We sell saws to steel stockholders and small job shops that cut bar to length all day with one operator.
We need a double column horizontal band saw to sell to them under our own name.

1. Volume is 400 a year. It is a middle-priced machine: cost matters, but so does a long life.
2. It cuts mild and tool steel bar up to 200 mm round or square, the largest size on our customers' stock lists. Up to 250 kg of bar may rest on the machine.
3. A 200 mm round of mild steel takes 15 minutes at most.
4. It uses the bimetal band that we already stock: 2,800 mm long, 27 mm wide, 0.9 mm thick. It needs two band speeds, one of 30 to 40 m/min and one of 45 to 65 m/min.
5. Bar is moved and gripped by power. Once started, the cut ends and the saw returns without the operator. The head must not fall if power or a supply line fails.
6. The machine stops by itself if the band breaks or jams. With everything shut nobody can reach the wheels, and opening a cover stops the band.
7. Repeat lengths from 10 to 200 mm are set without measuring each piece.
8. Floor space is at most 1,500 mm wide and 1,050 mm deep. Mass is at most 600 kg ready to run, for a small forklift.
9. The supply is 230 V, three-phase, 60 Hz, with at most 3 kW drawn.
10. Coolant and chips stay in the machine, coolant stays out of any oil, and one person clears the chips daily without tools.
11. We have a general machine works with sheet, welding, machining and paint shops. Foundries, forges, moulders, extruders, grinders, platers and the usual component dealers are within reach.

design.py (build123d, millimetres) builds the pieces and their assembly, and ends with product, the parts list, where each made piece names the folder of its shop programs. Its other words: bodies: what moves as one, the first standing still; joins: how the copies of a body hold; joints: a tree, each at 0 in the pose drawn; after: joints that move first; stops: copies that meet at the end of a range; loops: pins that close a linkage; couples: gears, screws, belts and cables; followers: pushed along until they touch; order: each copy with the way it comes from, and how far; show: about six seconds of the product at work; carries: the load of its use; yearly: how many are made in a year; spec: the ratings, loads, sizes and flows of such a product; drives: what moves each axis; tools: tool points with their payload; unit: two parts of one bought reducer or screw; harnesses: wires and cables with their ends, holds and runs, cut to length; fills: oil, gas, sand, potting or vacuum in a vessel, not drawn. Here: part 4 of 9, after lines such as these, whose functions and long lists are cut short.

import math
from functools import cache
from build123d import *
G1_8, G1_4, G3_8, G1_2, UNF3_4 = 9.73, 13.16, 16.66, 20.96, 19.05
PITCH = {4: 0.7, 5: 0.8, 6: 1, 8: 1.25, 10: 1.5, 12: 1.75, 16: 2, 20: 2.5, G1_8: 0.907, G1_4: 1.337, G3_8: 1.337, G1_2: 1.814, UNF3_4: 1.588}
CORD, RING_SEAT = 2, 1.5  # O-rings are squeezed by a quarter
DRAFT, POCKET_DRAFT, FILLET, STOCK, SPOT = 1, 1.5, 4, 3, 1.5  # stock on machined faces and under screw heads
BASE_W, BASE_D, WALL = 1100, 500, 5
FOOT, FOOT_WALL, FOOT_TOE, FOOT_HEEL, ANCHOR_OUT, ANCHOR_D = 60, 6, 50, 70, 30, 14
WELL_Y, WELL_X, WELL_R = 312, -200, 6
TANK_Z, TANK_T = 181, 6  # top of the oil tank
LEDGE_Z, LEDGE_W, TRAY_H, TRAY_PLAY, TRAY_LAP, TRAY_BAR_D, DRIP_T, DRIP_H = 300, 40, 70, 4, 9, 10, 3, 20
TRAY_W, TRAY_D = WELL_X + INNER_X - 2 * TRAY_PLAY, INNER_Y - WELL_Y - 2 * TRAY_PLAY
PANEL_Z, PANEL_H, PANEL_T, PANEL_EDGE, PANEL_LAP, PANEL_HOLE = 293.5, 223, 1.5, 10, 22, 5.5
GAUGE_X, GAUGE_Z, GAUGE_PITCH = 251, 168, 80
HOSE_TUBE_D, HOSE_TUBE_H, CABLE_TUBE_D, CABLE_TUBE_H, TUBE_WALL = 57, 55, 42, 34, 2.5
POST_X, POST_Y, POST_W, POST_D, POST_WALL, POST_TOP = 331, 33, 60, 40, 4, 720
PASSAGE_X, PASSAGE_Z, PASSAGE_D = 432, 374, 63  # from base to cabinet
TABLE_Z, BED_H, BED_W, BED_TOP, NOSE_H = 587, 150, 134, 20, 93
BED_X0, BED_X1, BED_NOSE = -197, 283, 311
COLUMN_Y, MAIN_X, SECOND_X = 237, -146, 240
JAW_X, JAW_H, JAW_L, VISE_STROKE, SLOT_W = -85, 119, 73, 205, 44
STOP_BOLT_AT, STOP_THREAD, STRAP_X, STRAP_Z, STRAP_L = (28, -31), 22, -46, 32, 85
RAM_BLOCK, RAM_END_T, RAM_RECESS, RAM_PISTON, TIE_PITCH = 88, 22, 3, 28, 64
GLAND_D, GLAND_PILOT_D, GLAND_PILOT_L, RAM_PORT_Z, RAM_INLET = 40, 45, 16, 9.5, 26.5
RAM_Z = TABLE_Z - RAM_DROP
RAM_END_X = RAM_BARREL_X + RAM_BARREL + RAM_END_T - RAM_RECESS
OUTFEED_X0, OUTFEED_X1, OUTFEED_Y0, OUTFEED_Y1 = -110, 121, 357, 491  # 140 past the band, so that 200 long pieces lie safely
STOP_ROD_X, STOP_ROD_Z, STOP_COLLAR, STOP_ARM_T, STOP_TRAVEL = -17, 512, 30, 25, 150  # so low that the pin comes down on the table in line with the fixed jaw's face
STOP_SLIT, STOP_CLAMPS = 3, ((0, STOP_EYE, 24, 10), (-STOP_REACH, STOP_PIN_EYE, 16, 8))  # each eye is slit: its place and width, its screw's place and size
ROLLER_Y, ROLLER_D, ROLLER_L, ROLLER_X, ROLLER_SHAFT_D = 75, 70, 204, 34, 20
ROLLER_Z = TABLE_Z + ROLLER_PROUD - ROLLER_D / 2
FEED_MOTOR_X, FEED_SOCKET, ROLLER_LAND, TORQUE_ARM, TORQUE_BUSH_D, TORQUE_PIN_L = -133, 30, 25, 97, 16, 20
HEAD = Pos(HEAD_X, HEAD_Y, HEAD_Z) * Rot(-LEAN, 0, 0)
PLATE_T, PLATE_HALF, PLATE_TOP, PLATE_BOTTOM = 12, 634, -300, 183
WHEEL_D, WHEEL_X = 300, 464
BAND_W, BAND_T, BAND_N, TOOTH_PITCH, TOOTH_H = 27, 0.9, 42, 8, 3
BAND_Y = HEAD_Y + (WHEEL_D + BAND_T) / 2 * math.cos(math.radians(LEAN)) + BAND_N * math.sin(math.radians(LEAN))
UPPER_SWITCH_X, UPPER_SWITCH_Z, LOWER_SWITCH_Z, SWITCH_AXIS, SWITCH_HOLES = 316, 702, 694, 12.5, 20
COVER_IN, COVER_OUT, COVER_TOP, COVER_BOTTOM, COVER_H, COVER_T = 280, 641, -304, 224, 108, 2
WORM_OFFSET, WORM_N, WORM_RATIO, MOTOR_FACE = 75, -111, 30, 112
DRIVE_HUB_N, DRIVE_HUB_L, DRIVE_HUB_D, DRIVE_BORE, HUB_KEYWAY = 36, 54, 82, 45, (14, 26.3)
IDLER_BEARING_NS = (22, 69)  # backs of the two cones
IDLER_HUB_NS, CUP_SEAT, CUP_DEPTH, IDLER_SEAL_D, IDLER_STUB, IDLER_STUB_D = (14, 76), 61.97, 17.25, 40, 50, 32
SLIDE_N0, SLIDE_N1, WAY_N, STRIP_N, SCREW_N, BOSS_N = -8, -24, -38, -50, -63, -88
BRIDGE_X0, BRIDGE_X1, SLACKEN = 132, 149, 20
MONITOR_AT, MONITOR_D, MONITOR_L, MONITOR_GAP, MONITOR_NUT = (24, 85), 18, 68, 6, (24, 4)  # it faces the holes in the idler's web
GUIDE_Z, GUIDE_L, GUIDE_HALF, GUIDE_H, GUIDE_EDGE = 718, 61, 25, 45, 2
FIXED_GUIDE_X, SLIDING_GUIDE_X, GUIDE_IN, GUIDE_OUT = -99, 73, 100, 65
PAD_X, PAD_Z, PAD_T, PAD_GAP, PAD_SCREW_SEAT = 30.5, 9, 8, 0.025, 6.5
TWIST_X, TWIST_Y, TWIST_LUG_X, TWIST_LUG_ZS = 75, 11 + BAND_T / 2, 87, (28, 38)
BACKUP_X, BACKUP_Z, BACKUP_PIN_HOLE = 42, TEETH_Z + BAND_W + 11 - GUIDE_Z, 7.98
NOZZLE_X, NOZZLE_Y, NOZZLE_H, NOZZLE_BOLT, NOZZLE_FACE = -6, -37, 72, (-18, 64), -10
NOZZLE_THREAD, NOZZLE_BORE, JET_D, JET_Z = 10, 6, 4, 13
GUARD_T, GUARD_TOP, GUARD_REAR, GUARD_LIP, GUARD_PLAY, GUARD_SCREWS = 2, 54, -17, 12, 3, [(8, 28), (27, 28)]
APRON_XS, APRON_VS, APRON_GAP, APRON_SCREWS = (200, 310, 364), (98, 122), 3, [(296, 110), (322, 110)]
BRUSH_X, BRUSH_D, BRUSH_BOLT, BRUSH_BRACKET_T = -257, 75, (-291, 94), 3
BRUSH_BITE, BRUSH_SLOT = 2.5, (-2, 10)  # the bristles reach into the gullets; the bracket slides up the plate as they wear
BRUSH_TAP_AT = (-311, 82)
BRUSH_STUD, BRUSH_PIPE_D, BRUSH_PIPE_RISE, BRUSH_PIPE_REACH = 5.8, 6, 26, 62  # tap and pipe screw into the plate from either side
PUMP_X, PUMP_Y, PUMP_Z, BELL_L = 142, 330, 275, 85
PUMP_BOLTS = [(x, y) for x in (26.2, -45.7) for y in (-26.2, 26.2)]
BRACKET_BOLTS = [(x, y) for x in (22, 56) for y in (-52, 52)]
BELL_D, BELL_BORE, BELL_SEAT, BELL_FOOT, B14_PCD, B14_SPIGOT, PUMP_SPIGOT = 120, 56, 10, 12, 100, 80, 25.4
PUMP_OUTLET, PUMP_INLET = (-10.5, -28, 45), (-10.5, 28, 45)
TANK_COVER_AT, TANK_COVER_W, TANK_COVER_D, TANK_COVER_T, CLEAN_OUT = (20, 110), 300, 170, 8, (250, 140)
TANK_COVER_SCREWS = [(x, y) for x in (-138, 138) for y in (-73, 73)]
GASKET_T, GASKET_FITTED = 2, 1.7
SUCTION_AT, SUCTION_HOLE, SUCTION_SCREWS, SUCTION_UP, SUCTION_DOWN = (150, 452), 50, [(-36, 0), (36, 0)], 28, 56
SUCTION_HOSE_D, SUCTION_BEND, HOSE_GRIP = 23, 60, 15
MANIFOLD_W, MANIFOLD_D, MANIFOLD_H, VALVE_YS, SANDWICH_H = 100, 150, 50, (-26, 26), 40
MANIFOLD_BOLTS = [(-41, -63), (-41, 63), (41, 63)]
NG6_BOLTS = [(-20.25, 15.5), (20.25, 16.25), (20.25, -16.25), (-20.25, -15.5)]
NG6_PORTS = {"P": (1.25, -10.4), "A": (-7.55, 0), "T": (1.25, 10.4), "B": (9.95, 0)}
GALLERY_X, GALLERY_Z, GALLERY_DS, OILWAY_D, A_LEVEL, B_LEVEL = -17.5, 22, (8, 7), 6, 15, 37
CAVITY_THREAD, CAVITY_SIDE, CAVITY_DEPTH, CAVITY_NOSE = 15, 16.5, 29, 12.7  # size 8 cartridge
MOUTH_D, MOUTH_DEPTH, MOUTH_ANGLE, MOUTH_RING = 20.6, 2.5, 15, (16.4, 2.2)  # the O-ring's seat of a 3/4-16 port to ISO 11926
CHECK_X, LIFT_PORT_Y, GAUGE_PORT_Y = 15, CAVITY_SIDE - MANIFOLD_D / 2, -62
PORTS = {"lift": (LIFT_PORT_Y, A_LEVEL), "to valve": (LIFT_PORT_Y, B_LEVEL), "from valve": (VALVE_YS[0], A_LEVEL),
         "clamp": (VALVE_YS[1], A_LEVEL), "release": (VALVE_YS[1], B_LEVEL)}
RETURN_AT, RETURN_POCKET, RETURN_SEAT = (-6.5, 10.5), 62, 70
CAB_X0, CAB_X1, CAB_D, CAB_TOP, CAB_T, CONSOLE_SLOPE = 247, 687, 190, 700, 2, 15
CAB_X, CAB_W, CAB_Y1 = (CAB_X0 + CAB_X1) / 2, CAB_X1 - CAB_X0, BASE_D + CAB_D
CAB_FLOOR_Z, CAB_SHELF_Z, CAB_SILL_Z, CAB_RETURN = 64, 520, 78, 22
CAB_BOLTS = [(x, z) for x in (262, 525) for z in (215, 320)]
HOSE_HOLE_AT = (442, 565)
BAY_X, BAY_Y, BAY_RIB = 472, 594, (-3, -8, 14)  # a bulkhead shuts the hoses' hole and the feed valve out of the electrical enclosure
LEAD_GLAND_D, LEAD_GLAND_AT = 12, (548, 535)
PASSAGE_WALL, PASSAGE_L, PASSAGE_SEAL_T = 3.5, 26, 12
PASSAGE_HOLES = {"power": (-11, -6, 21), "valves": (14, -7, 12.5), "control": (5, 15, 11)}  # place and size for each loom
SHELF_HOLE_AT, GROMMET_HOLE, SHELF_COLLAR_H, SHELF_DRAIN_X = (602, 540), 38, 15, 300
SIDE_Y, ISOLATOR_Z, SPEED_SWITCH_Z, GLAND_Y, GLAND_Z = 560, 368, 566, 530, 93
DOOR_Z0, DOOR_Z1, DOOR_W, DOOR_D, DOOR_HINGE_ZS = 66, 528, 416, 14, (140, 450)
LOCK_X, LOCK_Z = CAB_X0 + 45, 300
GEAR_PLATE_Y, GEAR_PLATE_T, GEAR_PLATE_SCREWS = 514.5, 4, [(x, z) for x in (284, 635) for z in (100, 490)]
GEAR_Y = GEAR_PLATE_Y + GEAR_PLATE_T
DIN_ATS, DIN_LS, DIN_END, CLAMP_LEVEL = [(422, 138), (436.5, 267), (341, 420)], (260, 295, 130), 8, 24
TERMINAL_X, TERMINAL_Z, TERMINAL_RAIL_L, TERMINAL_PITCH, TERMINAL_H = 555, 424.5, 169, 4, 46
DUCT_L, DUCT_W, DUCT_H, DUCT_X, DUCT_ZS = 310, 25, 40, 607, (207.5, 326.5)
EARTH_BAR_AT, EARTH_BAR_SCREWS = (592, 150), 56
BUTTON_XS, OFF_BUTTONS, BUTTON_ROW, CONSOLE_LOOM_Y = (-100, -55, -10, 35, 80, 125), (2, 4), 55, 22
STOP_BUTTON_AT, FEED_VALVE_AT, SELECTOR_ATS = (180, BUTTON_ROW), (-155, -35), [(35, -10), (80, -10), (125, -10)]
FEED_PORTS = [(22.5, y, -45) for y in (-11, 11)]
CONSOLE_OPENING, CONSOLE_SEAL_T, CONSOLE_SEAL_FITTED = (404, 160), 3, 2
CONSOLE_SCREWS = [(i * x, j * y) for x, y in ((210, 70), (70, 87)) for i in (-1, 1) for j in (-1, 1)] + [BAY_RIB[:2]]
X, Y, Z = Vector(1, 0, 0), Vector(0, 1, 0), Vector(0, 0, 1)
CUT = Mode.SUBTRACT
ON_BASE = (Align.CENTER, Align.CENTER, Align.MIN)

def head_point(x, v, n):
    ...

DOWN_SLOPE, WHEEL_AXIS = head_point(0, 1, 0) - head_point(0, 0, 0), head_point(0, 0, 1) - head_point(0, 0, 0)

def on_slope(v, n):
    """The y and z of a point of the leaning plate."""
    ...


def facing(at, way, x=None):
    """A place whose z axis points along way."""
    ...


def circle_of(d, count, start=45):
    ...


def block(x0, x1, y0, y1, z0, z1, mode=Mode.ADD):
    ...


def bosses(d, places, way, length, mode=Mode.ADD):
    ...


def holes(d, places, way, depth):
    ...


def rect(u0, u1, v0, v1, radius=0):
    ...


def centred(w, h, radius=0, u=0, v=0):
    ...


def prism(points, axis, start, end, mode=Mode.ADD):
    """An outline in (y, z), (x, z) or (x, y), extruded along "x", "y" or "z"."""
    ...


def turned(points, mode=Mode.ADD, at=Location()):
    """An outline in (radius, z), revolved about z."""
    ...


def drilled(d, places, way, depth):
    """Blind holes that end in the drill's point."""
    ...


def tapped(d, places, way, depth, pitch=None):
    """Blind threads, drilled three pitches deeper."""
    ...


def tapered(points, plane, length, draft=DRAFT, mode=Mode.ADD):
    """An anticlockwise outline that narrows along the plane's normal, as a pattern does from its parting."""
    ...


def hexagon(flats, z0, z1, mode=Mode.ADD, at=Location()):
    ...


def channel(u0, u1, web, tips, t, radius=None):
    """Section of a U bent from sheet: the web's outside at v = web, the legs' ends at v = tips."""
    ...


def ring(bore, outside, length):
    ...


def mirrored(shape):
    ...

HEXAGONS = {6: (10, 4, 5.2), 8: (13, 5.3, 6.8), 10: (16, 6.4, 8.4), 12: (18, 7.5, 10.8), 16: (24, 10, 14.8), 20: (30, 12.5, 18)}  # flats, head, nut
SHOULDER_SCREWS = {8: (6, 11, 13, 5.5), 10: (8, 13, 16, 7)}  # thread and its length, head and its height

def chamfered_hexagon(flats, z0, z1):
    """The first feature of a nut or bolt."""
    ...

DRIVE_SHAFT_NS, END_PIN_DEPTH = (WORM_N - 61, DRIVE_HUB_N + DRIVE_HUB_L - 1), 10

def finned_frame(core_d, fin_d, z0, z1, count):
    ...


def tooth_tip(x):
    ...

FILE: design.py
def band_guard(length, roof):
    """Apron in front of the band; from x = roof on, it folds back over the band."""
    t, top, rear = GUARD_T, GUARD_TOP, GUARD_REAR
    with BuildPart() as part:
        prism([(GUIDE_HALF, 2), (GUIDE_HALF + t, 2), (GUIDE_HALF + t, top, 2 * t), (rear, top, 2 * t), (rear, top - GUARD_LIP), (rear + t, top - GUARD_LIP), (rear + t, top - t, t),
               (GUIDE_HALF, top - t, t)], "x", roof, length)
        prism([(2, 20), (54, 20), (54, 2), (roof, 2), (roof, top - 6), (2, top - 6)], "y", GUIDE_HALF, GUIDE_HALF + t)
        holes(5.5, [(x, GUIDE_HALF, z) for x, z in GUARD_SCREWS], Y, t)
    return part.part


def make_sliding_guard():
    return band_guard(230, 99)


def make_fixed_guard():
    return mirrored(band_guard(165, 90))

def make_cover_apron():  # in the machine's frame: it hangs from the idler's cover, and hides the band that the sliding guard bares when it is slid in
    t, y, (start, end, tab) = GUARD_T, BAND_Y + GUIDE_HALF + GUARD_T + APRON_GAP, APRON_XS
    (inner, inner_edge), (outer, outer_edge) = ([on_slope(v, n) for v in APRON_VS] for n in (COVER_H, COVER_H + t))
    with BuildPart() as part:
        prism([inner, (y, sum(inner) - y, t), (y, GUIDE_Z + 2), (y + t, GUIDE_Z + 2), (y + t, sum(outer) - y - t, 2 * t), outer], "x", start, end)
        prism([inner, inner_edge, outer_edge, outer], "x", end, tab)
        holes(6.6, [head_point(*at, COVER_H) for at in APRON_SCREWS], WHEEL_AXIS, t)
    return part.part


def make_coolant_nozzle():
    with BuildPart() as part:
        block(2 * NOZZLE_X, 0, NOZZLE_FACE - 35, NOZZLE_FACE, 4, NOZZLE_H)
        tapped(G1_8, [(NOZZLE_X, NOZZLE_Y, NOZZLE_H)], -Z, NOZZLE_THREAD)
        drilled(NOZZLE_BORE, [(NOZZLE_X, NOZZLE_Y, NOZZLE_H)], -Z, NOZZLE_H - JET_Z + NOZZLE_BORE / 2)
        holes(JET_D, [(NOZZLE_X, NOZZLE_Y, JET_Z)], Y, NOZZLE_FACE - NOZZLE_Y)  # the jet, aimed at the band
        holes(6, [(0, *NOZZLE_BOLT)], -X, -2 * NOZZLE_X)
    return part.part


TAP_KNEE, TAP_STEM, TAP_NECK, TAP_TAIL_L = 24, 26, 44, 16
TAP_BODY = Pos(0, 0, TAP_KNEE) * Rot(0, 16, 0)  # it leans only along the band, and so sinks past the moving jaw's side
TAP_TAIL = TAP_BODY * Pos(0, 0, TAP_NECK) * Rot(35, 0, 0) * Pos(0, 0, TAP_TAIL_L)  # above the jaw, the hose turns back under the beam
TAP_BORE = 4
STEM_ROOM = [(0, -4.05), (4.05, -4.05), (4.05, 4.05), (2.55, 4.05), (2.55, 10), (0, 10)]


def make_coolant_tap():  # ball valve on an angled G1/8 nipple
    with BuildPart() as part:
        chamfered_hexagon(14, 0, 8)
        turned([(0, -8), (4.865, -8), (4.865, 8), (6.5, 8), (6.5, TAP_KNEE + 2), (0, TAP_KNEE + 2)])
        hexagon(16, 0, 10, at=TAP_BODY)
        turned([(0, 10), (7, 10), (8.5, 15), (8.5, 32), (7.5, 34), (7.5, TAP_NECK + 4), (0, TAP_NECK + 4)], at=TAP_BODY)
        hexagon(16, 35, TAP_NECK - 1, at=TAP_BODY)
        bosses(10, [(TAP_BODY * Pos(0, 0, TAP_STEM)).position], -Plane(TAP_BODY).x_dir, 10)
        bosses(11, [TAP_TAIL.position], -Plane(TAP_TAIL).z_dir, TAP_TAIL_L)
        turned(STEM_ROOM, CUT, at=TAP_BODY * facing((0, 0, TAP_STEM), -X))
        holes(TAP_BORE + 2, [(0, 0, -8)], Z, TAP_KNEE + 10)
        holes(TAP_BORE + 1, [TAP_BODY.position], Plane(TAP_BODY).z_dir, TAP_NECK + 1)
        holes(TAP_BORE + 1.5, [TAP_TAIL.position], -Plane(TAP_TAIL).z_dir, TAP_TAIL_L + 1)
    return part.part


@cache
def make_tap_lever(angled=False):
    with BuildPart() as part:
        turned([(0, -4), (4, -4), (4, 4), (2.5, 4), (2.5, 20), (0, 20)])
        prism(rect(-5, 5, -5, 36, 4), "z", 13, 16)
        hexagon(8, 16, 19.5)
        holes(TAP_BORE, [(0, -4, 0)], Y, 4 if angled else 8)
        if angled:
            holes(TAP_BORE + 0.5, [(0, 0, -4)], Z, 6.5)
    return part.part


BRUSH_TAIL = facing((0, 0, 6), Y + Z) * Pos(0, 0, 31)


def make_brush_tap():  # angle valve: G1/8 stud towards -z; its hose tail hangs plumb
    with BuildPart() as part:
        chamfered_hexagon(14, 0, 5)
        bosses(G1_8, [(0, 0, 0)], -Z, BRUSH_STUD)
        bosses(15, [(0, 0, 5)], Z, 15)
        bosses(8, [BRUSH_TAIL.position], -Y - Z, 26)
        turned(STEM_ROOM, CUT, at=Pos(0, 0, 10))
        holes(TAP_BORE, [BRUSH_TAIL.position], -Y - Z, 28)
        holes(TAP_BORE, [(0, 0, -BRUSH_STUD)], Z, BRUSH_STUD + 7)
    return part.part


BRUSH_PIPE = HEAD * Pos(*BRUSH_TAP_AT, PLATE_T)
BRUSH_JET = facing(Z * BRUSH_PIPE_RISE, (BRUSH_PIPE.inverse() * Pos(tooth_tip(BRUSH_X - 5))).position - Z * BRUSH_PIPE_RISE) * Pos(0, 0, BRUSH_PIPE_REACH)


def make_brush_pipe():  # G1/8 stud towards -z; its soft tube is bent to aim at the teeth in the brush
    with BuildPart() as part:
        chamfered_hexagon(12, 0, 7)
        bosses(G1_8, [(0, 0, 0)], -Z, BRUSH_STUD)
        holes(TAP_BORE, [(0, 0, -BRUSH_STUD)], Z, BRUSH_STUD + 7)
        with BuildLine():
            FilletPolyline(Z * 7, Z * BRUSH_PIPE_RISE, BRUSH_JET.position, radius=15)
        with BuildSketch(Plane.XY.offset(7)):
            Circle(BRUSH_PIPE_D / 2)
            Circle(TAP_BORE / 2, mode=CUT)
        sweep()
    return part.part


@cache
def make_clamping_lever():  # M10 stud towards -z
    with BuildPart() as part:
        turned([(0, -50), (5, -50), (5, 0), (9.5, 0), (11, 28, 3), (0, 28)])
        prism([(0, 14), (78, 32, 3), (78, 41, 3), (0, 27)], "x", -6, 6)
    return part.part


BRUSH_FACE_Y, BRUSH_Z = BAND_Y - 8, round(tooth_tip(BRUSH_X).Z + BRUSH_BITE - BRUSH_D / 2, 1)


def make_brush_bracket():  # bent at 45 degrees from the back plate's front face to hang upright; origin: on the brush's axis in x
    t, y = BRUSH_BRACKET_T, BRUSH_FACE_Y
    knee = [(y - t, sum(on_slope(0, PLATE_T)) - y + t, t), (y, sum(on_slope(0, PLATE_T + t)) - y, 2 * t)]
    with BuildPart() as part:
        prism([on_slope(BRUSH_BOLT[1] - 14, PLATE_T), knee[0], (y - t, BRUSH_Z - 11), (y, BRUSH_Z - 11), knee[1], on_slope(BRUSH_BOLT[1] - 14, PLATE_T + t)], "x", -14, 14)
        with BuildSketch(Plane(facing(head_point(*BRUSH_BOLT, PLATE_T) - X * BRUSH_X, WHEEL_AXIS))), Locations((0, sum(BRUSH_SLOT) / 2)):
            SlotCenterToCenter(BRUSH_SLOT[1] - BRUSH_SLOT[0], 9, rotation=90)
        extrude(amount=t, mode=CUT)
        holes(8.2, [(0, y, BRUSH_Z)], -Y, t)
    return part.part


def make_brush():
    with BuildPart() as part:
        turned([(5.05, 0), (16, 0), (18, 3), (BRUSH_D / 2, 2), (BRUSH_D / 2, 13.8), (18, 12.8), (16, 15.8), (5.05, 15.8)])
        with PolarLocations(BRUSH_D / 2 - 7, 36):
            Box(16, 1, 40, mode=CUT)
    return part.part


@cache
def make_shoulder_screw(d, length):  # origin: the shoulder's end
    thread_d, thread_l, head, high = SHOULDER_SCREWS[d]
    with BuildPart() as part:
        turned([(0, -thread_l), (thread_d / 2, -thread_l), (thread_d / 2, 0), (d / 2, 0), (d / 2, length), (head / 2, length), (head / 2, length + high), (0, length + high)])
        hexagon(d / 2, length + 0.4 * high, length + high, CUT)
    return part.part


# ================================================================ power pack and coolant pump
def make_pump_motor():  # IEC 80 B14: flange on z = 0, terminal box towards +y
    with BuildPart() as part:
        turned([(0, 3), (39.98, 3), (39.98, 0), (60, 0), (60, -30), (0, -30)])
        finned_frame(130, 156, -170, -28, 28)
        turned([(0, -170), (78, -170), (78, -237, 14), (0, -237)])
        prism(rect(-49, 49, -130, -32, 8), "y", 50, 124)
        holes(6, [(x, y, 0) for x, y in circle_of(B14_PCD, 4)], -Z, 12)
        holes(19.1, [(0, 0, 3)], -Z, 63)
    return part.part


def bracket_casting():  # parted through its axis
    foot, r, tube, near, far = PUMP_Z - TANK_Z, BELL_D / 2, 36, BELL_SEAT + SPOT, BELL_L - 19
    instep, low, high = foot - BELL_FOOT - SPOT - 1, -STOCK - 1.5, BELL_L + STOCK + 1.5
    with BuildPart() as part:
        tapered(rect(instep, foot + STOCK + 1, 8, 70, 3), Plane.XZ, 64)
        mirror(about=Plane.XZ)
        turned([(0, low), (r, low), (r, near, 2), (tube, near + 4, FILLET), (tube, far - 4, FILLET), (r, far, 2), (r, high), (0, high)], at=Rot(0, 0, 180))
        prism(rect(-9, 9, 22.5, 55, 8.9), "x", tube - 6, foot - 6)
        fillet(part.edges(Select.NEW), FILLET - 1)
        prism([(-70, low + 1.5), (0, low), (70, low + 1.5), (70, high - 1.5), (0, high), (-70, high - 1.5)], "x", -BELL_D, BELL_D, Mode.INTERSECT)
    return part.part


def bracket_core():
    return [(0, -STOCK - 2), (BELL_BORE / 2, -STOCK - 2), (BELL_BORE / 2, BELL_L - 7, FILLET), (0, BELL_L - 7)]


def make_pump_bracket():  # origin: on the axis at the motor's face; its foot lies towards +x
    foot = PUMP_Z - TANK_Z
    with BuildPart() as part:
        add(bracket_casting())
        turned(bracket_core(), CUT)
        block(-BELL_D, foot, -BELL_D, BELL_D, 0, BELL_L, Mode.INTERSECT)
        holes(B14_SPIGOT, [(0, 0, 0)], Z, 4)
        holes(PUMP_SPIGOT, [(0, 0, 0)], Z, BELL_L)
        holes(6.6, [(x, y, 0) for x, y in circle_of(B14_PCD, 4)], Z, BELL_SEAT)
        holes(11, [(x, y, BELL_SEAT) for x, y in circle_of(B14_PCD, 4)], Z, BELL_L)  # the motor's screws pass the pump's flange
        tapped(6, [(x, y, BELL_L) for x, y in PUMP_BOLTS], -Z, 12.5)
        holes(6.6, [(foot, y, z) for z, y in BRACKET_BOLTS], -X, BELL_FOOT)
        holes(12, [(foot - BELL_FOOT, y, z) for z, y in BRACKET_BOLTS], -X, 5)
    return part.part


def make_gear_pump():  # group 1: flange on z = 0, body above
    with BuildPart() as part:
        prism(rect(-54, 34, -34, 34, 8), "z", 0, 14)
        prism(rect(-37.5, 16.5, -28, 28, 10), "z", 14, 90)
        bosses(25.36, [(0, 0, 0)], -Z, 6)
        holes(7, [(x, y, 0) for x, y in PUMP_BOLTS], Z, 14)
        holes(10.1, [(0, 0, -6)], Z, 46)
        holes(G1_4, [PUMP_OUTLET], Y, 12)
        holes(G3_8, [PUMP_INLET], -Y, 12)
    return part.part


def make_keyed_shaft(d, inside, outside, key):  # of a bought motor or pump: its free end towards +z
    with BuildPart() as part:
        bosses(d, [(0, 0, -inside)], Z, inside + outside)
        block(0, d / 2 + 0.4 * key, -key / 2, key / 2, outside - 22, outside - 2)
    return part.part


def make_pump_coupling():
    with BuildPart() as part:
        turned([(9.5, 0), (20, 0), (20, 66), (5, 66), (5, 45), (0, 45), (0, 30), (9.5, 30)])
        block(0, 12.3, -3, 3, 0, 30, CUT)
        block(0, 6.4, -1.5, 1.5, 45, 66, CUT)
        holes(5, [(0, 0, 15)], X, 20)
    return part.part


def tank_cover_plate(t):
    prism(centred(TANK_COVER_W, TANK_COVER_D, 8), "z", 0, t)
    holes(6.6, [(x, y, 0) for x, y in TANK_COVER_SCREWS], Z, t)


def make_tank_cover():
    with BuildPart() as part:
        tank_cover_plate(TANK_COVER_T)
        holes(8, [(x, y, 0) for x, y in MANIFOLD_BOLTS], Z, TANK_COVER_T)
        holes(G3_8, [(*RETURN_AT, 0)], Z, TANK_COVER_T)
    return part.part


def make_cover_gasket():
    with BuildPart() as part:
        tank_cover_plate(GASKET_T)
        prism(centred(*CLEAN_OUT, 12), "z", 0, GASKET_T, CUT)
    return part.part


def suction_plate(t, hole):
    with BuildPart() as part:
        prism(centred(92, 66, 20), "z", 0, t)
        holes(6.6, [(x, y, 0) for x, y in SUCTION_SCREWS], Z, t)
        holes(hole, [(0, 0, 0)], Z, t)
    return part.part


def make_suction_lid():  # lifts out with pipe and strainer
    return suction_plate(TANK_T, 17.5)


def make_suction_gasket():
    return suction_plate(GASKET_T, SUCTION_HOLE)


def oil_pipe(start, end):  # a 3/8 barrel nipple
    turned([(6, start), (G3_8 / 2, start), (G3_8 / 2, start + 11), (8.6, start + 11), (8.6, end - 11), (G3_8 / 2, end - 11), (G3_8 / 2, end), (6, end)])


def make_suction_pipe():
    with BuildPart() as part:
        oil_pipe(-SUCTION_DOWN, SUCTION_UP)
    return part.part


def make_suction_hose():  # origin: the lid's underside
    across, back, rise = SUCTION_TAILS[1].position - SUCTION.position
    start = SUCTION_UP - HOSE_GRIP
    with BuildPart() as part:
        with BuildLine():
            FilletPolyline((0, 0, start), (0, 0, rise), (across, 0, rise), (across, back - HOSE_GRIP, rise), radius=SUCTION_BEND)
        with BuildSketch(Plane.XY.offset(start)):
            Circle(SUCTION_HOSE_D / 2)
            Circle(8, mode=CUT)
        sweep()
    return part.part


@cache
def make_hose_clip():
    r = SUCTION_HOSE_D / 2
    with BuildPart() as part:
        bosses(2 * r + 1, [(0, 0, -1)], -Z, 9)
        bosses(8, [(-r - 4, -8, -5.5)], Y, 20)
        holes(2 * r - 0.4, [(0, 0, -1)], -Z, 9)
    return part.part


def make_return_pipe():  # ends under the oil's level
    with BuildPart() as part:
        oil_pipe(-80, 0)
    return part.part


def make_strainer():  # its mouth on z = 0
    with BuildPart() as part:
        chamfered_hexagon(24, -10, 0)
        turned([(0, -10), (22, -10), (22, -62, 2), (0, -62)])
        turned([(0, -13), (20, -13), (20, -60), (0, -60)], CUT)
        holes(G3_8, [(0, 0, 0)], -Z, 13)
        with Locations((0, 0, -36)), PolarLocations(21, 18):
            Box(4, 2, 40, mode=CUT)
    return part.part


def make_filler_cap():
    with BuildPart() as part:
        turned([(0, -8), (G1_2 / 2, -8), (G1_2 / 2, 0), (14, 0), (14, 8), (20, 8), (20, 30, 4), (0, 30)])
    return part.part


def valve_port(name, k):
    x, y = NG6_PORTS[name]
    return Vector(x, y + VALVE_YS[k], MANIFOLD_H)


# The pump feeds a gallery along y, which serves the gauge, the relief valve and both valves' P. The T ports and the relief valve drain into the pocket underneath.
# The lift valve's A passes the check valve to the column; oil comes back by the feed valve. Its B pilots the holding valve and pushes the head down.
# The vise valve's A clamps, its B releases.
INLET_PORT, GAUGE_PORT = ((GALLERY_X, MANIFOLD_D / 2, GALLERY_Z), Y), ((GALLERY_X, GAUGE_PORT_Y, MANIFOLD_H), Z)
HOSE_PORTS = [((MANIFOLD_W / 2, y, z), X) for y, z in PORTS.values()]
LOWERING_PORT = ((MANIFOLD_W / 2, VALVE_YS[0], B_LEVEL), X)
RELIEF_CAVITY, CHECK_CAVITY = ((-MANIFOLD_W / 2, valve_port("P", 1).Y, GALLERY_Z), -X), ((CHECK_X, -MANIFOLD_D / 2, A_LEVEL), -Y)
MOUTH_FOOT = MOUTH_D / 2 - MOUTH_DEPTH * math.tan(math.radians(MOUTH_ANGLE))
PLUG_PORTS = [((GALLERY_X, -MANIFOLD_D / 2, GALLERY_Z), -Y), ((-MANIFOLD_W / 2, valve_port("P", 0).Y, GALLERY_Z), -X), ((CHECK_X, LIFT_PORT_Y, MANIFOLD_H), Z)]
OILWAYS = [  # mouth, the way out of it, and the length to the axis that it meets
    *[(valve_port(name, k), Z, MANIFOLD_H - level) for k in (0, 1) for name, level in (("P", GALLERY_Z), ("A", A_LEVEL), ("T", 0), ("B", B_LEVEL))],
    *[(*port, MANIFOLD_W / 2 + NG6_PORTS["P"][0]) for port in (RELIEF_CAVITY, PLUG_PORTS[1])],
    ((CAVITY_SIDE - MANIFOLD_W / 2, valve_port("P", 1).Y, 0), -Z, GALLERY_Z),
    (*PLUG_PORTS[2], MANIFOLD_H - A_LEVEL),
    (*CHECK_CAVITY, MANIFOLD_D / 2 + VALVE_YS[0]),
    (*GAUGE_PORT, MANIFOLD_H - GALLERY_Z),
    (*LOWERING_PORT, MANIFOLD_W / 2 - NG6_PORTS["B"][0]),
    *[(*port, MANIFOLD_W / 2 - x) for port, x in zip(HOSE_PORTS, (CHECK_X, CHECK_X, NG6_PORTS["A"][0], NG6_PORTS["A"][0], NG6_PORTS["B"][0]))],
]


def make_manifold():  # two ISO 4401 size 03 faces
    with BuildPart() as part:
        Box(MANIFOLD_W, MANIFOLD_D, MANIFOLD_H, align=ON_BASE)
        holes(9, [(x, y, 0) for x, y in MANIFOLD_BOLTS], Z, MANIFOLD_H)
        holes(14, [(x, y, MANIFOLD_H) for x, y in MANIFOLD_BOLTS], -Z, 8.5)
        tapped(5, [(x, y + v, MANIFOLD_H) for v in VALVE_YS for x, y in NG6_BOLTS], -Z, 11)
        holes(RETURN_POCKET, [(*RETURN_AT, 0)], Z, 5)
        holes(RETURN_SEAT, [(*RETURN_AT, 0)], Z, RING_SEAT)
        for d, (mouth, out) in zip(GALLERY_DS, (INLET_PORT, PLUG_PORTS[0])):
            drilled(d, [mouth], -out, MANIFOLD_D / 2 + 2)
        for mouth, out, length in OILWAYS:
            drilled(OILWAY_D, [mouth], -out, length + 2)
        for size, depth, ports in ((G1_4, 12.5, [INLET_PORT, GAUGE_PORT, LOWERING_PORT, *HOSE_PORTS]), (G1_8, 9.5, PLUG_PORTS), (UNF3_4, CAVITY_THREAD, [RELIEF_CAVITY, CHECK_CAVITY])):
            for mouth, out in ports:
                tapped(size, [mouth], -out, depth)
        for mouth, out in (RELIEF_CAVITY, CHECK_CAVITY):
            drilled(CAVITY_NOSE, [mouth], -out, CAVITY_DEPTH)
            turned([(0, 0), (MOUTH_D / 2, 0), (MOUTH_FOOT, MOUTH_DEPTH), (MOUTH_FOOT - 1, MOUTH_DEPTH + 1), (0, MOUTH_DEPTH + 1)], CUT, at=facing(mouth, -out))
    return part.part


def cartridge():  # its seat on z = 0, its nose below; the seal on the nose is left out
    nose, neck, r, groove = CAVITY_NOSE / 2 - 0.03, CAVITY_NOSE / 2 - 1.5, UNF3_4 / 2, UNF3_4 / 2 - PITCH[UNF3_4]
    hexagon(22.2, 0, 8)
    turned([(0, -18), (3.5, -18), (3.5, -28), (nose, -28), (nose, -19), (neck, -19), (neck, -13), (r, -13), (r, -3), (groove, -3), (groove, 0), (0, 0)])


def make_check_valve():
    with BuildPart() as part:
        cartridge()
    return part.part


def make_relief_valve():
    with BuildPart() as part:
        cartridge()
        bosses(13.3, [(0, 0, 0)], Z, 60)
    return part.part


@cache
def make_port_plug():
    with BuildPart() as part:
        bosses(G1_8, [(0, 0, 0)], -Z, 8)
        hexagon(5, -4, 0, CUT)
    return part.part


def make_pressure_gauge():  # its dial faces -y
    dial = facing((0, 10, 41), -Y)
    with BuildPart() as part:
        block(-7, 7, -7, 7, 0, 12)
        bosses(G1_4, [(0, 0, 0)], -Z, 10)
        holes(3, [(0, 0, -10)], Z, 18)
        turned([(0, 0), (31, 0, 2), (31, 27.5, 1), (28.5, 27.5), (28.5, 25), (0, 25)], at=dial)
        with Locations(dial * Pos(0, 0, 25)):
            Box(1.2, 22, 2, align=(Align.CENTER, Align.MIN, Align.CENTER))
            with PolarLocations(24, 9, -45, 270, endpoint=True):
                Box(5, 0.8, 0.8, mode=CUT)
    return part.part


@cache
def make_holding_valve():  # a sandwich plate with pilot-operated checks in A and B
    with BuildPart() as part:
        Box(80, 46, SANDWICH_H, align=ON_BASE)
        hexagon(22, -52, 52, at=facing((0, 0, SANDWICH_H / 2), X))
        holes(5.5, [(x, y, 0) for x, y in NG6_BOLTS], Z, SANDWICH_H)
        holes(OILWAY_D, [(x, y, 0) for x, y in NG6_PORTS.values()], Z, SANDWICH_H)
    return part.part


@cache
def make_directional_valve():
    with BuildPart() as part:
        Box(65, 46, 46, align=ON_BASE)
        bosses(44, [(-106.5, 0, 23.5)], X, 213)
        for s in (-1, 1):
            block(s * 42, s * 72, -15, 15, 40, 83.5)
        holes(5.5, [(x, y, 0) for x, y in NG6_BOLTS], Z, 46)
        holes(OILWAY_D, [(x, y, 0) for x, y in NG6_PORTS.values()], Z, 10)
    return part.part


def make_coolant_pump():  # flange on z = 0
    with BuildPart() as part:
        turned([(0, -120), (48, -120), (48, -92), (25, -86), (25, 0), (65, 0), (65, 8), (36, 8), (36, 48), (50, 52), (50, 150, 10), (0, 150)])
        bosses(30, [(0, 0, 29)], X, 70)
        bosses(13, [(70, 0, 29)], X, 14)  # hose tail
        block(-28, 28, -82, -40, 80, 135)
        holes(7, [(x, y, 0) for x, y in circle_of(115, 4)], Z, 8)
    return part.part


# ================================================================ cabinet: its front
CONSOLE = Pos(CAB_X, BASE_D, CAB_TOP) * Rot(-CONSOLE_SLOPE, 0, 0) * Pos(0, CAB_D / 2 / math.cos(math.radians(CONSOLE_SLOPE)), CONSOLE_SEAL_FITTED + CAB_T)
CAB_FRONT_Z = CAB_TOP - CAB_D * math.tan(math.radians(CONSOLE_SLOPE))


def make_cabinet_shell():  # back, sides and door returns from one sheet; y from the base's front face
    t, x0, x1, fall = CAB_T, CAB_X0, CAB_X1, math.tan(math.radians(CONSOLE_SLOPE))
    rear, front = 4 * t, CAB_D - 4 * t  # the top edge is level across the bends
    with BuildPart() as part:
        prism(rect(x0, x1, 0, CAB_D, 2 * t), "z", FOOT, CAB_TOP)
        prism(rect(x0 + t, x1 - t, t, CAB_D - t, t), "z", FOOT, CAB_TOP, CUT)
        block(x0 + CAB_RETURN, x1 - CAB_RETURN, CAB_D - t, CAB_D, FOOT, CAB_TOP, CUT)
        prism([(0, CAB_TOP), (0, CAB_TOP - rear * fall), (rear, CAB_TOP - rear * fall), (front, CAB_TOP - front * fall), (front, CAB_FRONT_Z), (CAB_D, CAB_FRONT_Z),
               (CAB_D, CAB_TOP)], "x", x0, x1, CUT)
        holes(9, [(x, 0, z) for x, z in CAB_BOLTS], Y, t)
        holes(PASSAGE_D + 1, [(PASSAGE_X, 0, PASSAGE_Z)], Y, t)
        holes(GROMMET_HOLE, [(HOSE_HOLE_AT[0], 0, HOSE_HOLE_AT[1])], Y, t)
        prism(centred(12, 4, 1, SHELF_DRAIN_X, CAB_SHELF_Z + t + 2), "y", 0, t, CUT)  # the valve's bay drains onto the deck
        holes(22.5, [(x1, SIDE_Y - BASE_D, z) for z in (ISOLATOR_Z, SPEED_SWITCH_Z)], -X, t)
        holes(20.5, [(x1, GLAND_Y - BASE_D, GLAND_Z)], -X, t)
    return part.part


def cabinet_tray():
    prism(rect(CAB_T - CAB_W / 2, CAB_W / 2 - CAB_T, CAB_T, CAB_D - CAB_T, 3), "z", 0, CAB_T)


def make_cabinet_floor():
    with BuildPart() as part:
        cabinet_tray()
    return part.part


def make_cabinet_shelf():  # keeps oil from the switchgear
    with BuildPart() as part:
        cabinet_tray()
        holes(GROMMET_HOLE, [Vector(SHELF_HOLE_AT) - (CAB_X, BASE_D)], Z, CAB_T)
    return part.part


def make_bulkhead():  # seal welded to shell, shelf and ledge
    t, rear, slope = CAB_T, BASE_D + CAB_T, math.radians(CONSOLE_SLOPE)
    level = BAY_Y - 4 * t  # the top edge is level across the bend
    tops = [CAB_TOP - (y - BASE_D) * math.tan(slope) - WALL / math.cos(slope) for y in (rear, BAY_Y)]
    with BuildPart() as part:
        prism([(CAB_X0 + t, BAY_Y), (CAB_X0 + t, BAY_Y - t), (BAY_X - t, BAY_Y - t, t), (BAY_X - t, rear), (BAY_X, rear), (BAY_X, BAY_Y, 2 * t)], "z", CAB_SHELF_Z + t, tops[0])
        prism([(rear, tops[0]), (level, tops[1] + 4 * t * math.tan(slope)), (level + t, tops[1]), (BAY_Y, tops[1]), (BAY_Y, tops[0])], "x", CAB_X0, BAY_X, CUT)
        holes(LEAD_GLAND_D + 0.3, [(BAY_X, *LEAD_GLAND_AT)], -X, t)
    return part.part


def make_shelf_collar():  # a dam round the wires' hole
    return ring(HOSE_TUBE_D - 2 * TUBE_WALL, HOSE_TUBE_D, SHELF_COLLAR_H)


def make_fascia():
    with BuildPart() as part:
        block(CAB_RETURN - CAB_W / 2, CAB_W / 2 - CAB_RETURN, -CAB_T, 0, CAB_SHELF_Z - 10, round(CAB_FRONT_Z))
    return part.part


def make_sill():
    with BuildPart() as part:
        block(CAB_RETURN - CAB_W / 2, CAB_W / 2 - CAB_RETURN, -CAB_T, 0, FOOT, CAB_SILL_Z)
    return part.part


def make_console():  # origin: middle of its face
    half = CAB_D / 2 / math.cos(math.radians(CONSOLE_SLOPE))
    with BuildPart() as part:
        prism(rect(-CAB_W / 2, CAB_W / 2, -half, half, 4), "z", -CAB_T, 0)
        holes(22.5, [(x, BUTTON_ROW, 0) for x in BUTTON_XS] + [(x, y, 0) for x, y in (STOP_BUTTON_AT, FEED_VALVE_AT, *SELECTOR_ATS)], -Z, CAB_T)
        holes(5.5, [(x, y, 0) for x, y in CONSOLE_SCREWS], -Z, CAB_T)
    return part.part


def console_openings(z0, z1):
    """One over the valve's bay and one over the switches, with a rib between them."""
    (x, y), (u, v, rib) = (size / 2 for size in CONSOLE_OPENING), BAY_RIB
    prism([(-x, -y, 5), (u, -y, 5), (u, v, 25), (-x, v, 5)], "z", z0, z1, CUT)
    prism([(u + rib, -y, 5), (x, -y, 5), (x, y, 5), (-x, y, 5), (-x, v + rib, 5), (u + rib, v + rib, 5)], "z", z0, z1, CUT)


def make_console_ledge():  # a closed frame, seal welded to the shell all round
    slope = math.radians(CONSOLE_SLOPE)
    half = (CAB_D / 2 - CAB_T) / math.cos(slope)
    with BuildPart() as part:
        prism(rect(CAB_T - CAB_W / 2, CAB_W / 2 - CAB_T, WALL * math.tan(slope) - half, half, 3), "z", -WALL, 0)
        console_openings(-WALL, 0)
        holes(5, [(x, y, 0) for x, y in CONSOLE_SCREWS], -Z, WALL)
    return part.part


def make_console_gasket():  # closed-cell foam
    with BuildPart() as part:
        prism(centred(CAB_W - 2 * CAB_T, CAB_D - 1, 3), "z", 0, CONSOLE_SEAL_T)
        console_openings(0, CONSOLE_SEAL_T)
        holes(5.5, [(x, y, 0) for x, y in CONSOLE_SCREWS], Z, CONSOLE_SEAL_T)
    return part.part


def make_cabinet_door():  # a shallow pan; y from the cabinet's front
    t, half = PANEL_T, DOOR_W / 2
    with BuildPart() as part:
        prism(channel(-half, half, DOOR_D, 0, t), "z", DOOR_Z0 + 2 * t, DOOR_Z1 - 2 * t)
        prism([(y, z, *r) for z, y, *r in channel(DOOR_Z0, DOOR_Z1, DOOR_D, 0, t)], "x", 2 * t - half, half - 2 * t)
        holes(19.2, [(LOCK_X - CAB_X, DOOR_D, LOCK_Z)], -Y, t)
    return part.part


def make_door_seal():
    middle, high = (DOOR_Z0 + DOOR_Z1) / 2, DOOR_Z1 - DOOR_Z0
    with BuildPart() as part:
        prism(centred(DOOR_W - 6, high - 6, 10, 0, middle), "y", -1.9, DOOR_D - PANEL_T)
        prism(centred(DOOR_W - 22, high - 22, 2, 0, middle), "y", -1.9, DOOR_D, CUT)
    return part.part


@cache
def make_door_hinge_pin():  # its leg stands on the cabinet's return
    with BuildPart() as part:
        turned([(0, -30), (6, -30, 3), (6, 0), (3.5, 0), (3.5, 18), (0, 18)])
        block(-3, 1, -DOOR_D, 0, -27, -2)
    return part.part


@cache
def make_door_hinge_socket():
    with BuildPart() as part:
        turned([(3.55, 0), (6, 0), (6, 30, 3), (0, 30), (0, 19), (3.55, 19)])
        block(-6.2, -4, -10, 0, 2, 27)
    return part.part


def make_lock_body():
    with BuildPart() as part:
        turned([(5.05, -16), (9.5, -16), (9.5, 0), (12, 0), (11, 4), (5.05, 4)])
    return part.part


def make_lock_knob():  # it turns only with its key in
    with BuildPart() as part:
        turned([(0, -16.05), (5, -16.05), (5, 4.05), (8, 4.05), (8, 20), (0, 20)])
        block(-2, 2, -17, 17, 7, 20)
        block(-0.8, 0.8, -3.5, 3.5, 6, 20, CUT)
        block(-3, 3, -3, 3, -19, -16.05)
    return part.part


def make_lock_cam():  # its ramps draw the door onto its seal
    with BuildPart() as part:
        prism(rect(-34, 8, -8, 8, 4), "z", -19, -16.05)
        for s in (-1, 1):
            prism([(s * 2, -16.05), (s * 8, -16.05), (s * 8, -18.4)], "x", -34, -12, CUT)
        block(-3, 3, -3, 3, -19, -16.05, CUT)
    return part.part


def make_plate_boss():
    return ring(6, 14, GEAR_PLATE_Y - BASE_D - CAB_T)


DIN_SCREWS = [at for s in (-1, 1) for at in [*[(x + s * (length / 2 - DIN_END), z) for (x, z), length in zip(DIN_ATS, DIN_LS)], (TERMINAL_X, TERMINAL_Z + s * (TERMINAL_RAIL_L / 2 - DIN_END))]]


def make_gear_plate():
    earth = [(EARTH_BAR_AT[0] + s * EARTH_BAR_SCREWS / 2, EARTH_BAR_AT[1]) for s in (-1, 1)]
    with BuildPart() as part:
        prism(rect(274, 645, 82, 508, 4), "y", 0, GEAR_PLATE_T)
        holes(6.6, [(x, 0, z) for x, z in GEAR_PLATE_SCREWS], Y, GEAR_PLATE_T)
        holes(PASSAGE_D + 2, [(PASSAGE_X, 0, PASSAGE_Z)], Y, GEAR_PLATE_T)
        holes(4, [(x, 0, z) for x, z in DIN_SCREWS + DUCT_SCREWS + earth], Y, GEAR_PLATE_T)
    return part.part


@cache
def make_din_rail(length):
    with BuildPart() as part:
        half = [(13.5, 0), (13.5, 6.5), (17.5, 6.5), (17.5, 7.5), (12.5, 7.5), (12.5, 1)]
        prism(half + [(-y, z) for y, z in reversed(half)], "x", -length / 2, length / 2)
        holes(4.5, [(s * (length / 2 - DIN_END), 0, 0) for s in (-1, 1)], Z, 1)
    return part.part


DUCT_WALL, DUCT_HOLES, DUCT_SILL, FINGER_W, FINGER_PITCH = 1.5, (-125, 125), 7, 6, 10
DUCTS = [*[facing((DUCT_X - (DUCT_W + DUCT_L) / 2 - 0.5, GEAR_Y, z), Y) for z in DUCT_ZS], facing((DUCT_X, GEAR_Y, DUCT_ZS[0] + (DUCT_L - DUCT_W) / 2), Y, Z)]
DUCT_SCREWS = [tuple((at * Pos(x, 0)).position)[::2] for at in DUCTS for x in DUCT_HOLES]


def make_wiring_duct(place, served):  # along x; its fingers are broken out where wires leave for the points that it serves
    exits = [(place.inverse() * Pos(point)).position for point in served]
    fingers = [(x, side * DUCT_W / 4, DUCT_SILL) for x in range((FINGER_PITCH - DUCT_L) // 2, DUCT_L // 2, FINGER_PITCH) for side in (-1, 1)
               if not any(abs(way.X - x) < FINGER_PITCH and way.Y * side > 0 for way in exits)]
    with BuildPart() as part:
        Box(DUCT_L, DUCT_W, DUCT_SILL, align=ON_BASE)
        with Locations(*fingers):
            Box(FINGER_W, DUCT_W / 2, DUCT_H - DUCT_SILL, align=ON_BASE)
        block(-DUCT_L, DUCT_L, DUCT_WALL - DUCT_W / 2, DUCT_W / 2 - DUCT_WALL, DUCT_WALL, DUCT_H - 2, CUT)
        block(-DUCT_L, DUCT_L, 2 - DUCT_W / 2, DUCT_W / 2 - 2, DUCT_H - 2, DUCT_H, CUT)  # the lid snaps under these lips
        holes(4.5, [(x, 0, 0) for x in DUCT_HOLES], Z, DUCT_WALL)
    return part.part


@cache
def make_duct_lid():
    edge = DUCT_W / 2
    half = [(edge, 1.2), (edge, 0), (edge - 2, 0), (edge - 2, -2), (edge - DUCT_WALL, -2), (edge - 2.4, -4), (edge - 3, -4), (edge - 3, 0)]
    with BuildPart() as part:
        prism(half + [(-y, z) for y, z in reversed(half)], "x", -DUCT_L / 2, DUCT_L / 2)
    return part.part


def clamps(width):
    """Where a breaker's poles lie across it."""
    count = 2 if width < 40 else 3
    return [(k - (count - 1) / 2) * width / count for k in range(count)]


def make_earth_bar():
    with BuildPart() as part:
        block(-33, 33, -4.5, 4.5, 0, 4)
        block(-22, 22, -4.5, 4.5, 4, 16)
        bosses(5, [(x, 0, 16) for x in range(-18, 19, 6)], Z, 3)
        holes(4.5, [(s * EARTH_BAR_SCREWS / 2, 0, 0) for s in (-1, 1)], Z, 4)
    return part.part


STUD_COLLAR, LUG_T = 5, 0.8


@cache
def make_earth_stud():
    with BuildPart() as part:
        turned([(0, 0), (7, 0), (7, STUD_COLLAR), (3, STUD_COLLAR), (3, 15), (0, 15)])
    return part.part

@cache
def make_grommet():  # the sheet lies on z = 0
    r = GROMMET_HOLE / 2
    with BuildPart() as part:
        turned([(r - 3, -3, 1.5), (r + 3, -3, 1.5), (r + 3, 0), (r, 0), (r, CAB_T), (r + 3, CAB_T), (r + 3, CAB_T + 3, 1.5), (r - 3, CAB_T + 3, 1.5)])
    return part.part


def make_passage_bush():  # set in sealant through both walls
    r = PASSAGE_D / 2
    with BuildPart() as part:
        turned([(r - PASSAGE_WALL, -4, 3), (r + 4, -4, 1), (r + 4, 0), (r, 0), (r, PASSAGE_L), (r - PASSAGE_WALL, PASSAGE_L, 2)])
    return part.part


def make_passage_seal():  # soft rubber, squeezed into the bush and round each loom; duct sealant fills the gaps between the wires
    with BuildPart() as part:
        Cylinder(PASSAGE_D / 2 - PASSAGE_WALL + 1.5, PASSAGE_SEAL_T, align=ON_BASE)
        for x, y, d in PASSAGE_HOLES.values():
            holes(d, [(x, y, 0)], Z, PASSAGE_SEAL_T)
    return part.part


@cache
def make_rail_device(width, high, deep):
    with BuildPart() as part:
        block(-width / 2, width / 2, -high / 2, high / 2, 4.5, 0.7 * deep)
        block(-width / 2, width / 2, -0.3 * high, 0.3 * high, 0.7 * deep, deep)
        block(-width, width, -17.55, 17.55, 6.45, 7.5, CUT)
        block(-width, width, -16, 16, 4.5, 7, CUT)
    return part.part


@cache
def make_breaker(width, high, deep):
    with BuildPart() as part:
        add(make_rail_device(width, high, deep))
        block(6 - width / 2, width / 2 - 6, -10, -3, deep, deep + 8)
        holes(7, [(x, s * 0.4 * high, deep) for x in clamps(width) for s in (-1, 1)], -Z, 0.4 * deep)
    return part.part


@cache
def make_switching_device(kind):  # with the wells of its clamp screws
    (width, high, deep), (count, pitch) = DEVICE_SIZES[kind], CLAMP_ROWS[kind]
    with BuildPart() as part:
        add(make_rail_device(width, high, deep))
        with Locations((0, 0, 0.5 * deep)), GridLocations(pitch, 0.8 * high, count, 2):
            Cylinder(0.4 * pitch, deep, align=ON_BASE, mode=CUT)
        block(-5, 5, -4, 4, deep - 2, deep, CUT)  # the window of its indicator
    return part.part


def make_terminal_row():
    count, deep = len(TERMINAL_ROW), 48
    with BuildPart() as part:
        add(make_rail_device(count * TERMINAL_PITCH, TERMINAL_H, deep))
        with Locations((0, 0, 0.6 * deep)):
            with GridLocations(TERMINAL_PITCH, 0.4 * TERMINAL_H, count, 2):
                Cylinder(1.6, deep, align=ON_BASE, mode=CUT)
            with GridLocations(TERMINAL_PITCH, 0, count - 1, 1):
                Box(0.3, TERMINAL_H, deep, align=ON_BASE, mode=CUT)
    return part.part


@cache
def make_operator_barrel():  # M22 through the panel, whose face is z = 0
    with BuildPart() as part:
        turned([(0, -18), (11, -18), (11, 0), (14.5, 0), (14.5, 3, 1), (6.05, 3), (6.05, -16), (0, -16)])
    return part.part


@cache
def make_operator_block(width=30, deep=52):  # ring nut and contacts behind the panel
    with BuildPart() as part:
        bosses(29, [(0, 0, -CAB_T)], -Z, 8)
        block(-width / 2, width / 2, -width / 2, width / 2, -deep, -CAB_T - 8)
        holes(22, [(0, 0, 0)], -Z, 19)
    return part.part


def make_feed_valve_block():
    with BuildPart() as part:
        add(make_operator_block(45, 60))
        holes(G1_4, FEED_PORTS, -X, 12)
    return part.part


@cache
def make_button_cap(d, high):
    with BuildPart() as part:
        turned([(0, -12), (6, -12), (6, 7), (d / 2, 7), (d / 2, high, 3), (0, high)])
    return part.part


@cache
def make_turn_knob(d, high):
    with BuildPart() as part:
        turned([(0, -16), (6, -16), (6, 3), (d / 2, 3), (d / 2 - 4, high, 1), (0, high)])
        block(-0.6, 0.6, 0, d, high - 0.6, high, CUT)
    return part.part


def make_isolator():
    with BuildPart() as part:
        prism(rect(-32, 32, -32, 32, 4), "z", 0, 4)
        turned([(0, 4), (31.5, 4), (31, 22, 3), (0, 22)])
        block(-35, 35, -21, -15, 7, 18, CUT)  # for padlocks
        block(-3, 3, 24, 35, 7, 18, CUT)
        bosses(22, [(0, 0, 0)], -Z, 18)
        holes(12.1, [(0, 0, 22)], -Z, 24)
    return part.part


def make_isolator_handle():
    with BuildPart() as part:
        bosses(12, [(0, 0, -2)], Z, 24)
        prism([(-7, 22), (7, 22), (3, 41, 2), (-3, 41, 2)], "x", -22, 22)
    return part.part


def make_cable_gland():
    with BuildPart() as part:
        chamfered_hexagon(24, 8, 20)
        turned([(0, -9), (10, -9), (10, 0), (13.5, 0), (13.5, 4), (10, 4), (10, 20), (11, 20), (8, 26), (0, 26)])
        holes(10, [(0, 0, -9)], Z, 35)
    return part.part


def make_lead_gland():
    r = LEAD_GLAND_D / 2
    with BuildPart() as part:
        chamfered_hexagon(15, 7, 15)
        turned([(0, -8), (r, -8), (r, 0), (8.5, 0), (8.5, 4), (r, 4), (r, 15), (7, 15), (5, 19), (0, 19)])
        holes(5, [(0, 0, -8)], Z, 27)
    return part.part


@cache
def make_panel_nut(d):
    with BuildPart() as part:
        chamfered_hexagon(d + 5, 0, 5)
        holes(d, [(0, 0, 0)], Z, 5)
    return part.part


# ================================================================ places
GAUGE = facing((GAUGE_X, 0, GAUGE_Z), -Y)
TRAY = Pos(WELL_X + TRAY_LAP - TRAY_W / 2, WELL_Y - TRAY_LAP + TRAY_D / 2, LEDGE_Z)
BED = Pos(0, COLUMN_Y, TABLE_Z)
MAIN, SECOND = Pos(MAIN_X, COLUMN_Y, 0), Pos(SECOND_X, COLUMN_Y, 0)
JAW = BED * Pos(JAW_X, 0, 0)
RAM_HEAD = facing((BED_NOSE, COLUMN_Y, RAM_Z), X)
RAM_CAP = facing((RAM_END_X, COLUMN_Y, RAM_Z), -X, -Y)
PRESSURE_SWITCH = RAM_CAP * facing((-RAM_BLOCK / 2, 0, RAM_PORT_Z), -X)
STRAP = facing((MAIN_X + STRAP_X - HEXAGONS[8][2], COLUMN_Y, TABLE_Z + STRAP_Z), -X, -Y)
STOP_ROD = facing((STOP_ROD_X, OUTFEED_Y1, STOP_ROD_Z), Y)
STOP_ARM = STOP_ROD * Pos(0, 0, STOP_COLLAR + STOP_TRAVEL)
STOP_SCREWS = [STOP_ARM * facing((x + s * eye / 2, y, STOP_ARM_T / 2), X * s) for (x, eye, y, _), s in zip(STOP_CLAMPS, (1, -1))]
ROLLER = facing((ROLLER_X, ROLLER_Y, ROLLER_Z), X)
FEED_MOTOR = facing((FEED_MOTOR_X, ROLLER_Y, ROLLER_Z), X)
UPPER_SWITCH = facing((UPPER_SWITCH_X, POST_Y, UPPER_SWITCH_Z), -Y, Z)
LOWER_SWITCH = facing((POST_X, POST_Y + POST_D, LOWER_SWITCH_Z), Y, -X)
SWITCHES = (UPPER_SWITCH, LOWER_SWITCH)
DRIVE, IDLER = HEAD * Pos(-WHEEL_X, 0, 0), HEAD * Pos(WHEEL_X, 0, 0)
MOTOR = DRIVE * Pos(-WORM_OFFSET, -MOTOR_FACE, WORM_N) * Rot(-90, 0, 0)
MOTOR_GLAND = MOTOR * facing((44, 95, -92), X)
FLIP = Rot(180, 0, 0)
SHAFT_ENDS = (DRIVE * Pos(0, 0, DRIVE_SHAFT_NS[0]) * FLIP, DRIVE * Pos(0, 0, DRIVE_HUB_N + DRIVE_HUB_L))
IDLER_BEARINGS = (IDLER * Pos(0, 0, IDLER_BEARING_NS[0]), IDLER * Pos(0, 0, IDLER_BEARING_NS[1]) * FLIP)
TENSION = IDLER * facing((BRIDGE_X1, 0, SCREW_N), X)
HUB_CAP = IDLER * Pos(0, 0, IDLER_HUB_NS[1])
MONITOR = IDLER * Pos(*MONITOR_AT)
FIXED, SLIDING = Pos(FIXED_GUIDE_X, BAND_Y, GUIDE_Z), Pos(SLIDING_GUIDE_X, BAND_Y, GUIDE_Z)
GUIDES = ((FIXED, -1), (SLIDING, 1))
TWIST_ROLLERS = [guide * Pos(side * TWIST_X, s * TWIST_Y, 0) for guide, side in GUIDES for s in (-1, 1)]
BACKUPS = [guide * facing((side * BACKUP_X, 0, BACKUP_Z), Y) for guide, side in GUIDES]
PADS = [guide * facing((side * PAD_X, s * (BAND_T / 2 + PAD_GAP), PAD_Z), Y * s) for guide, side in GUIDES for s in (-1, 1)]
TAP = SLIDING * Pos(NOZZLE_X, NOZZLE_Y, NOZZLE_H)
BRUSH_TAP = HEAD * facing((*BRUSH_TAP_AT, 0), -Z, -X)
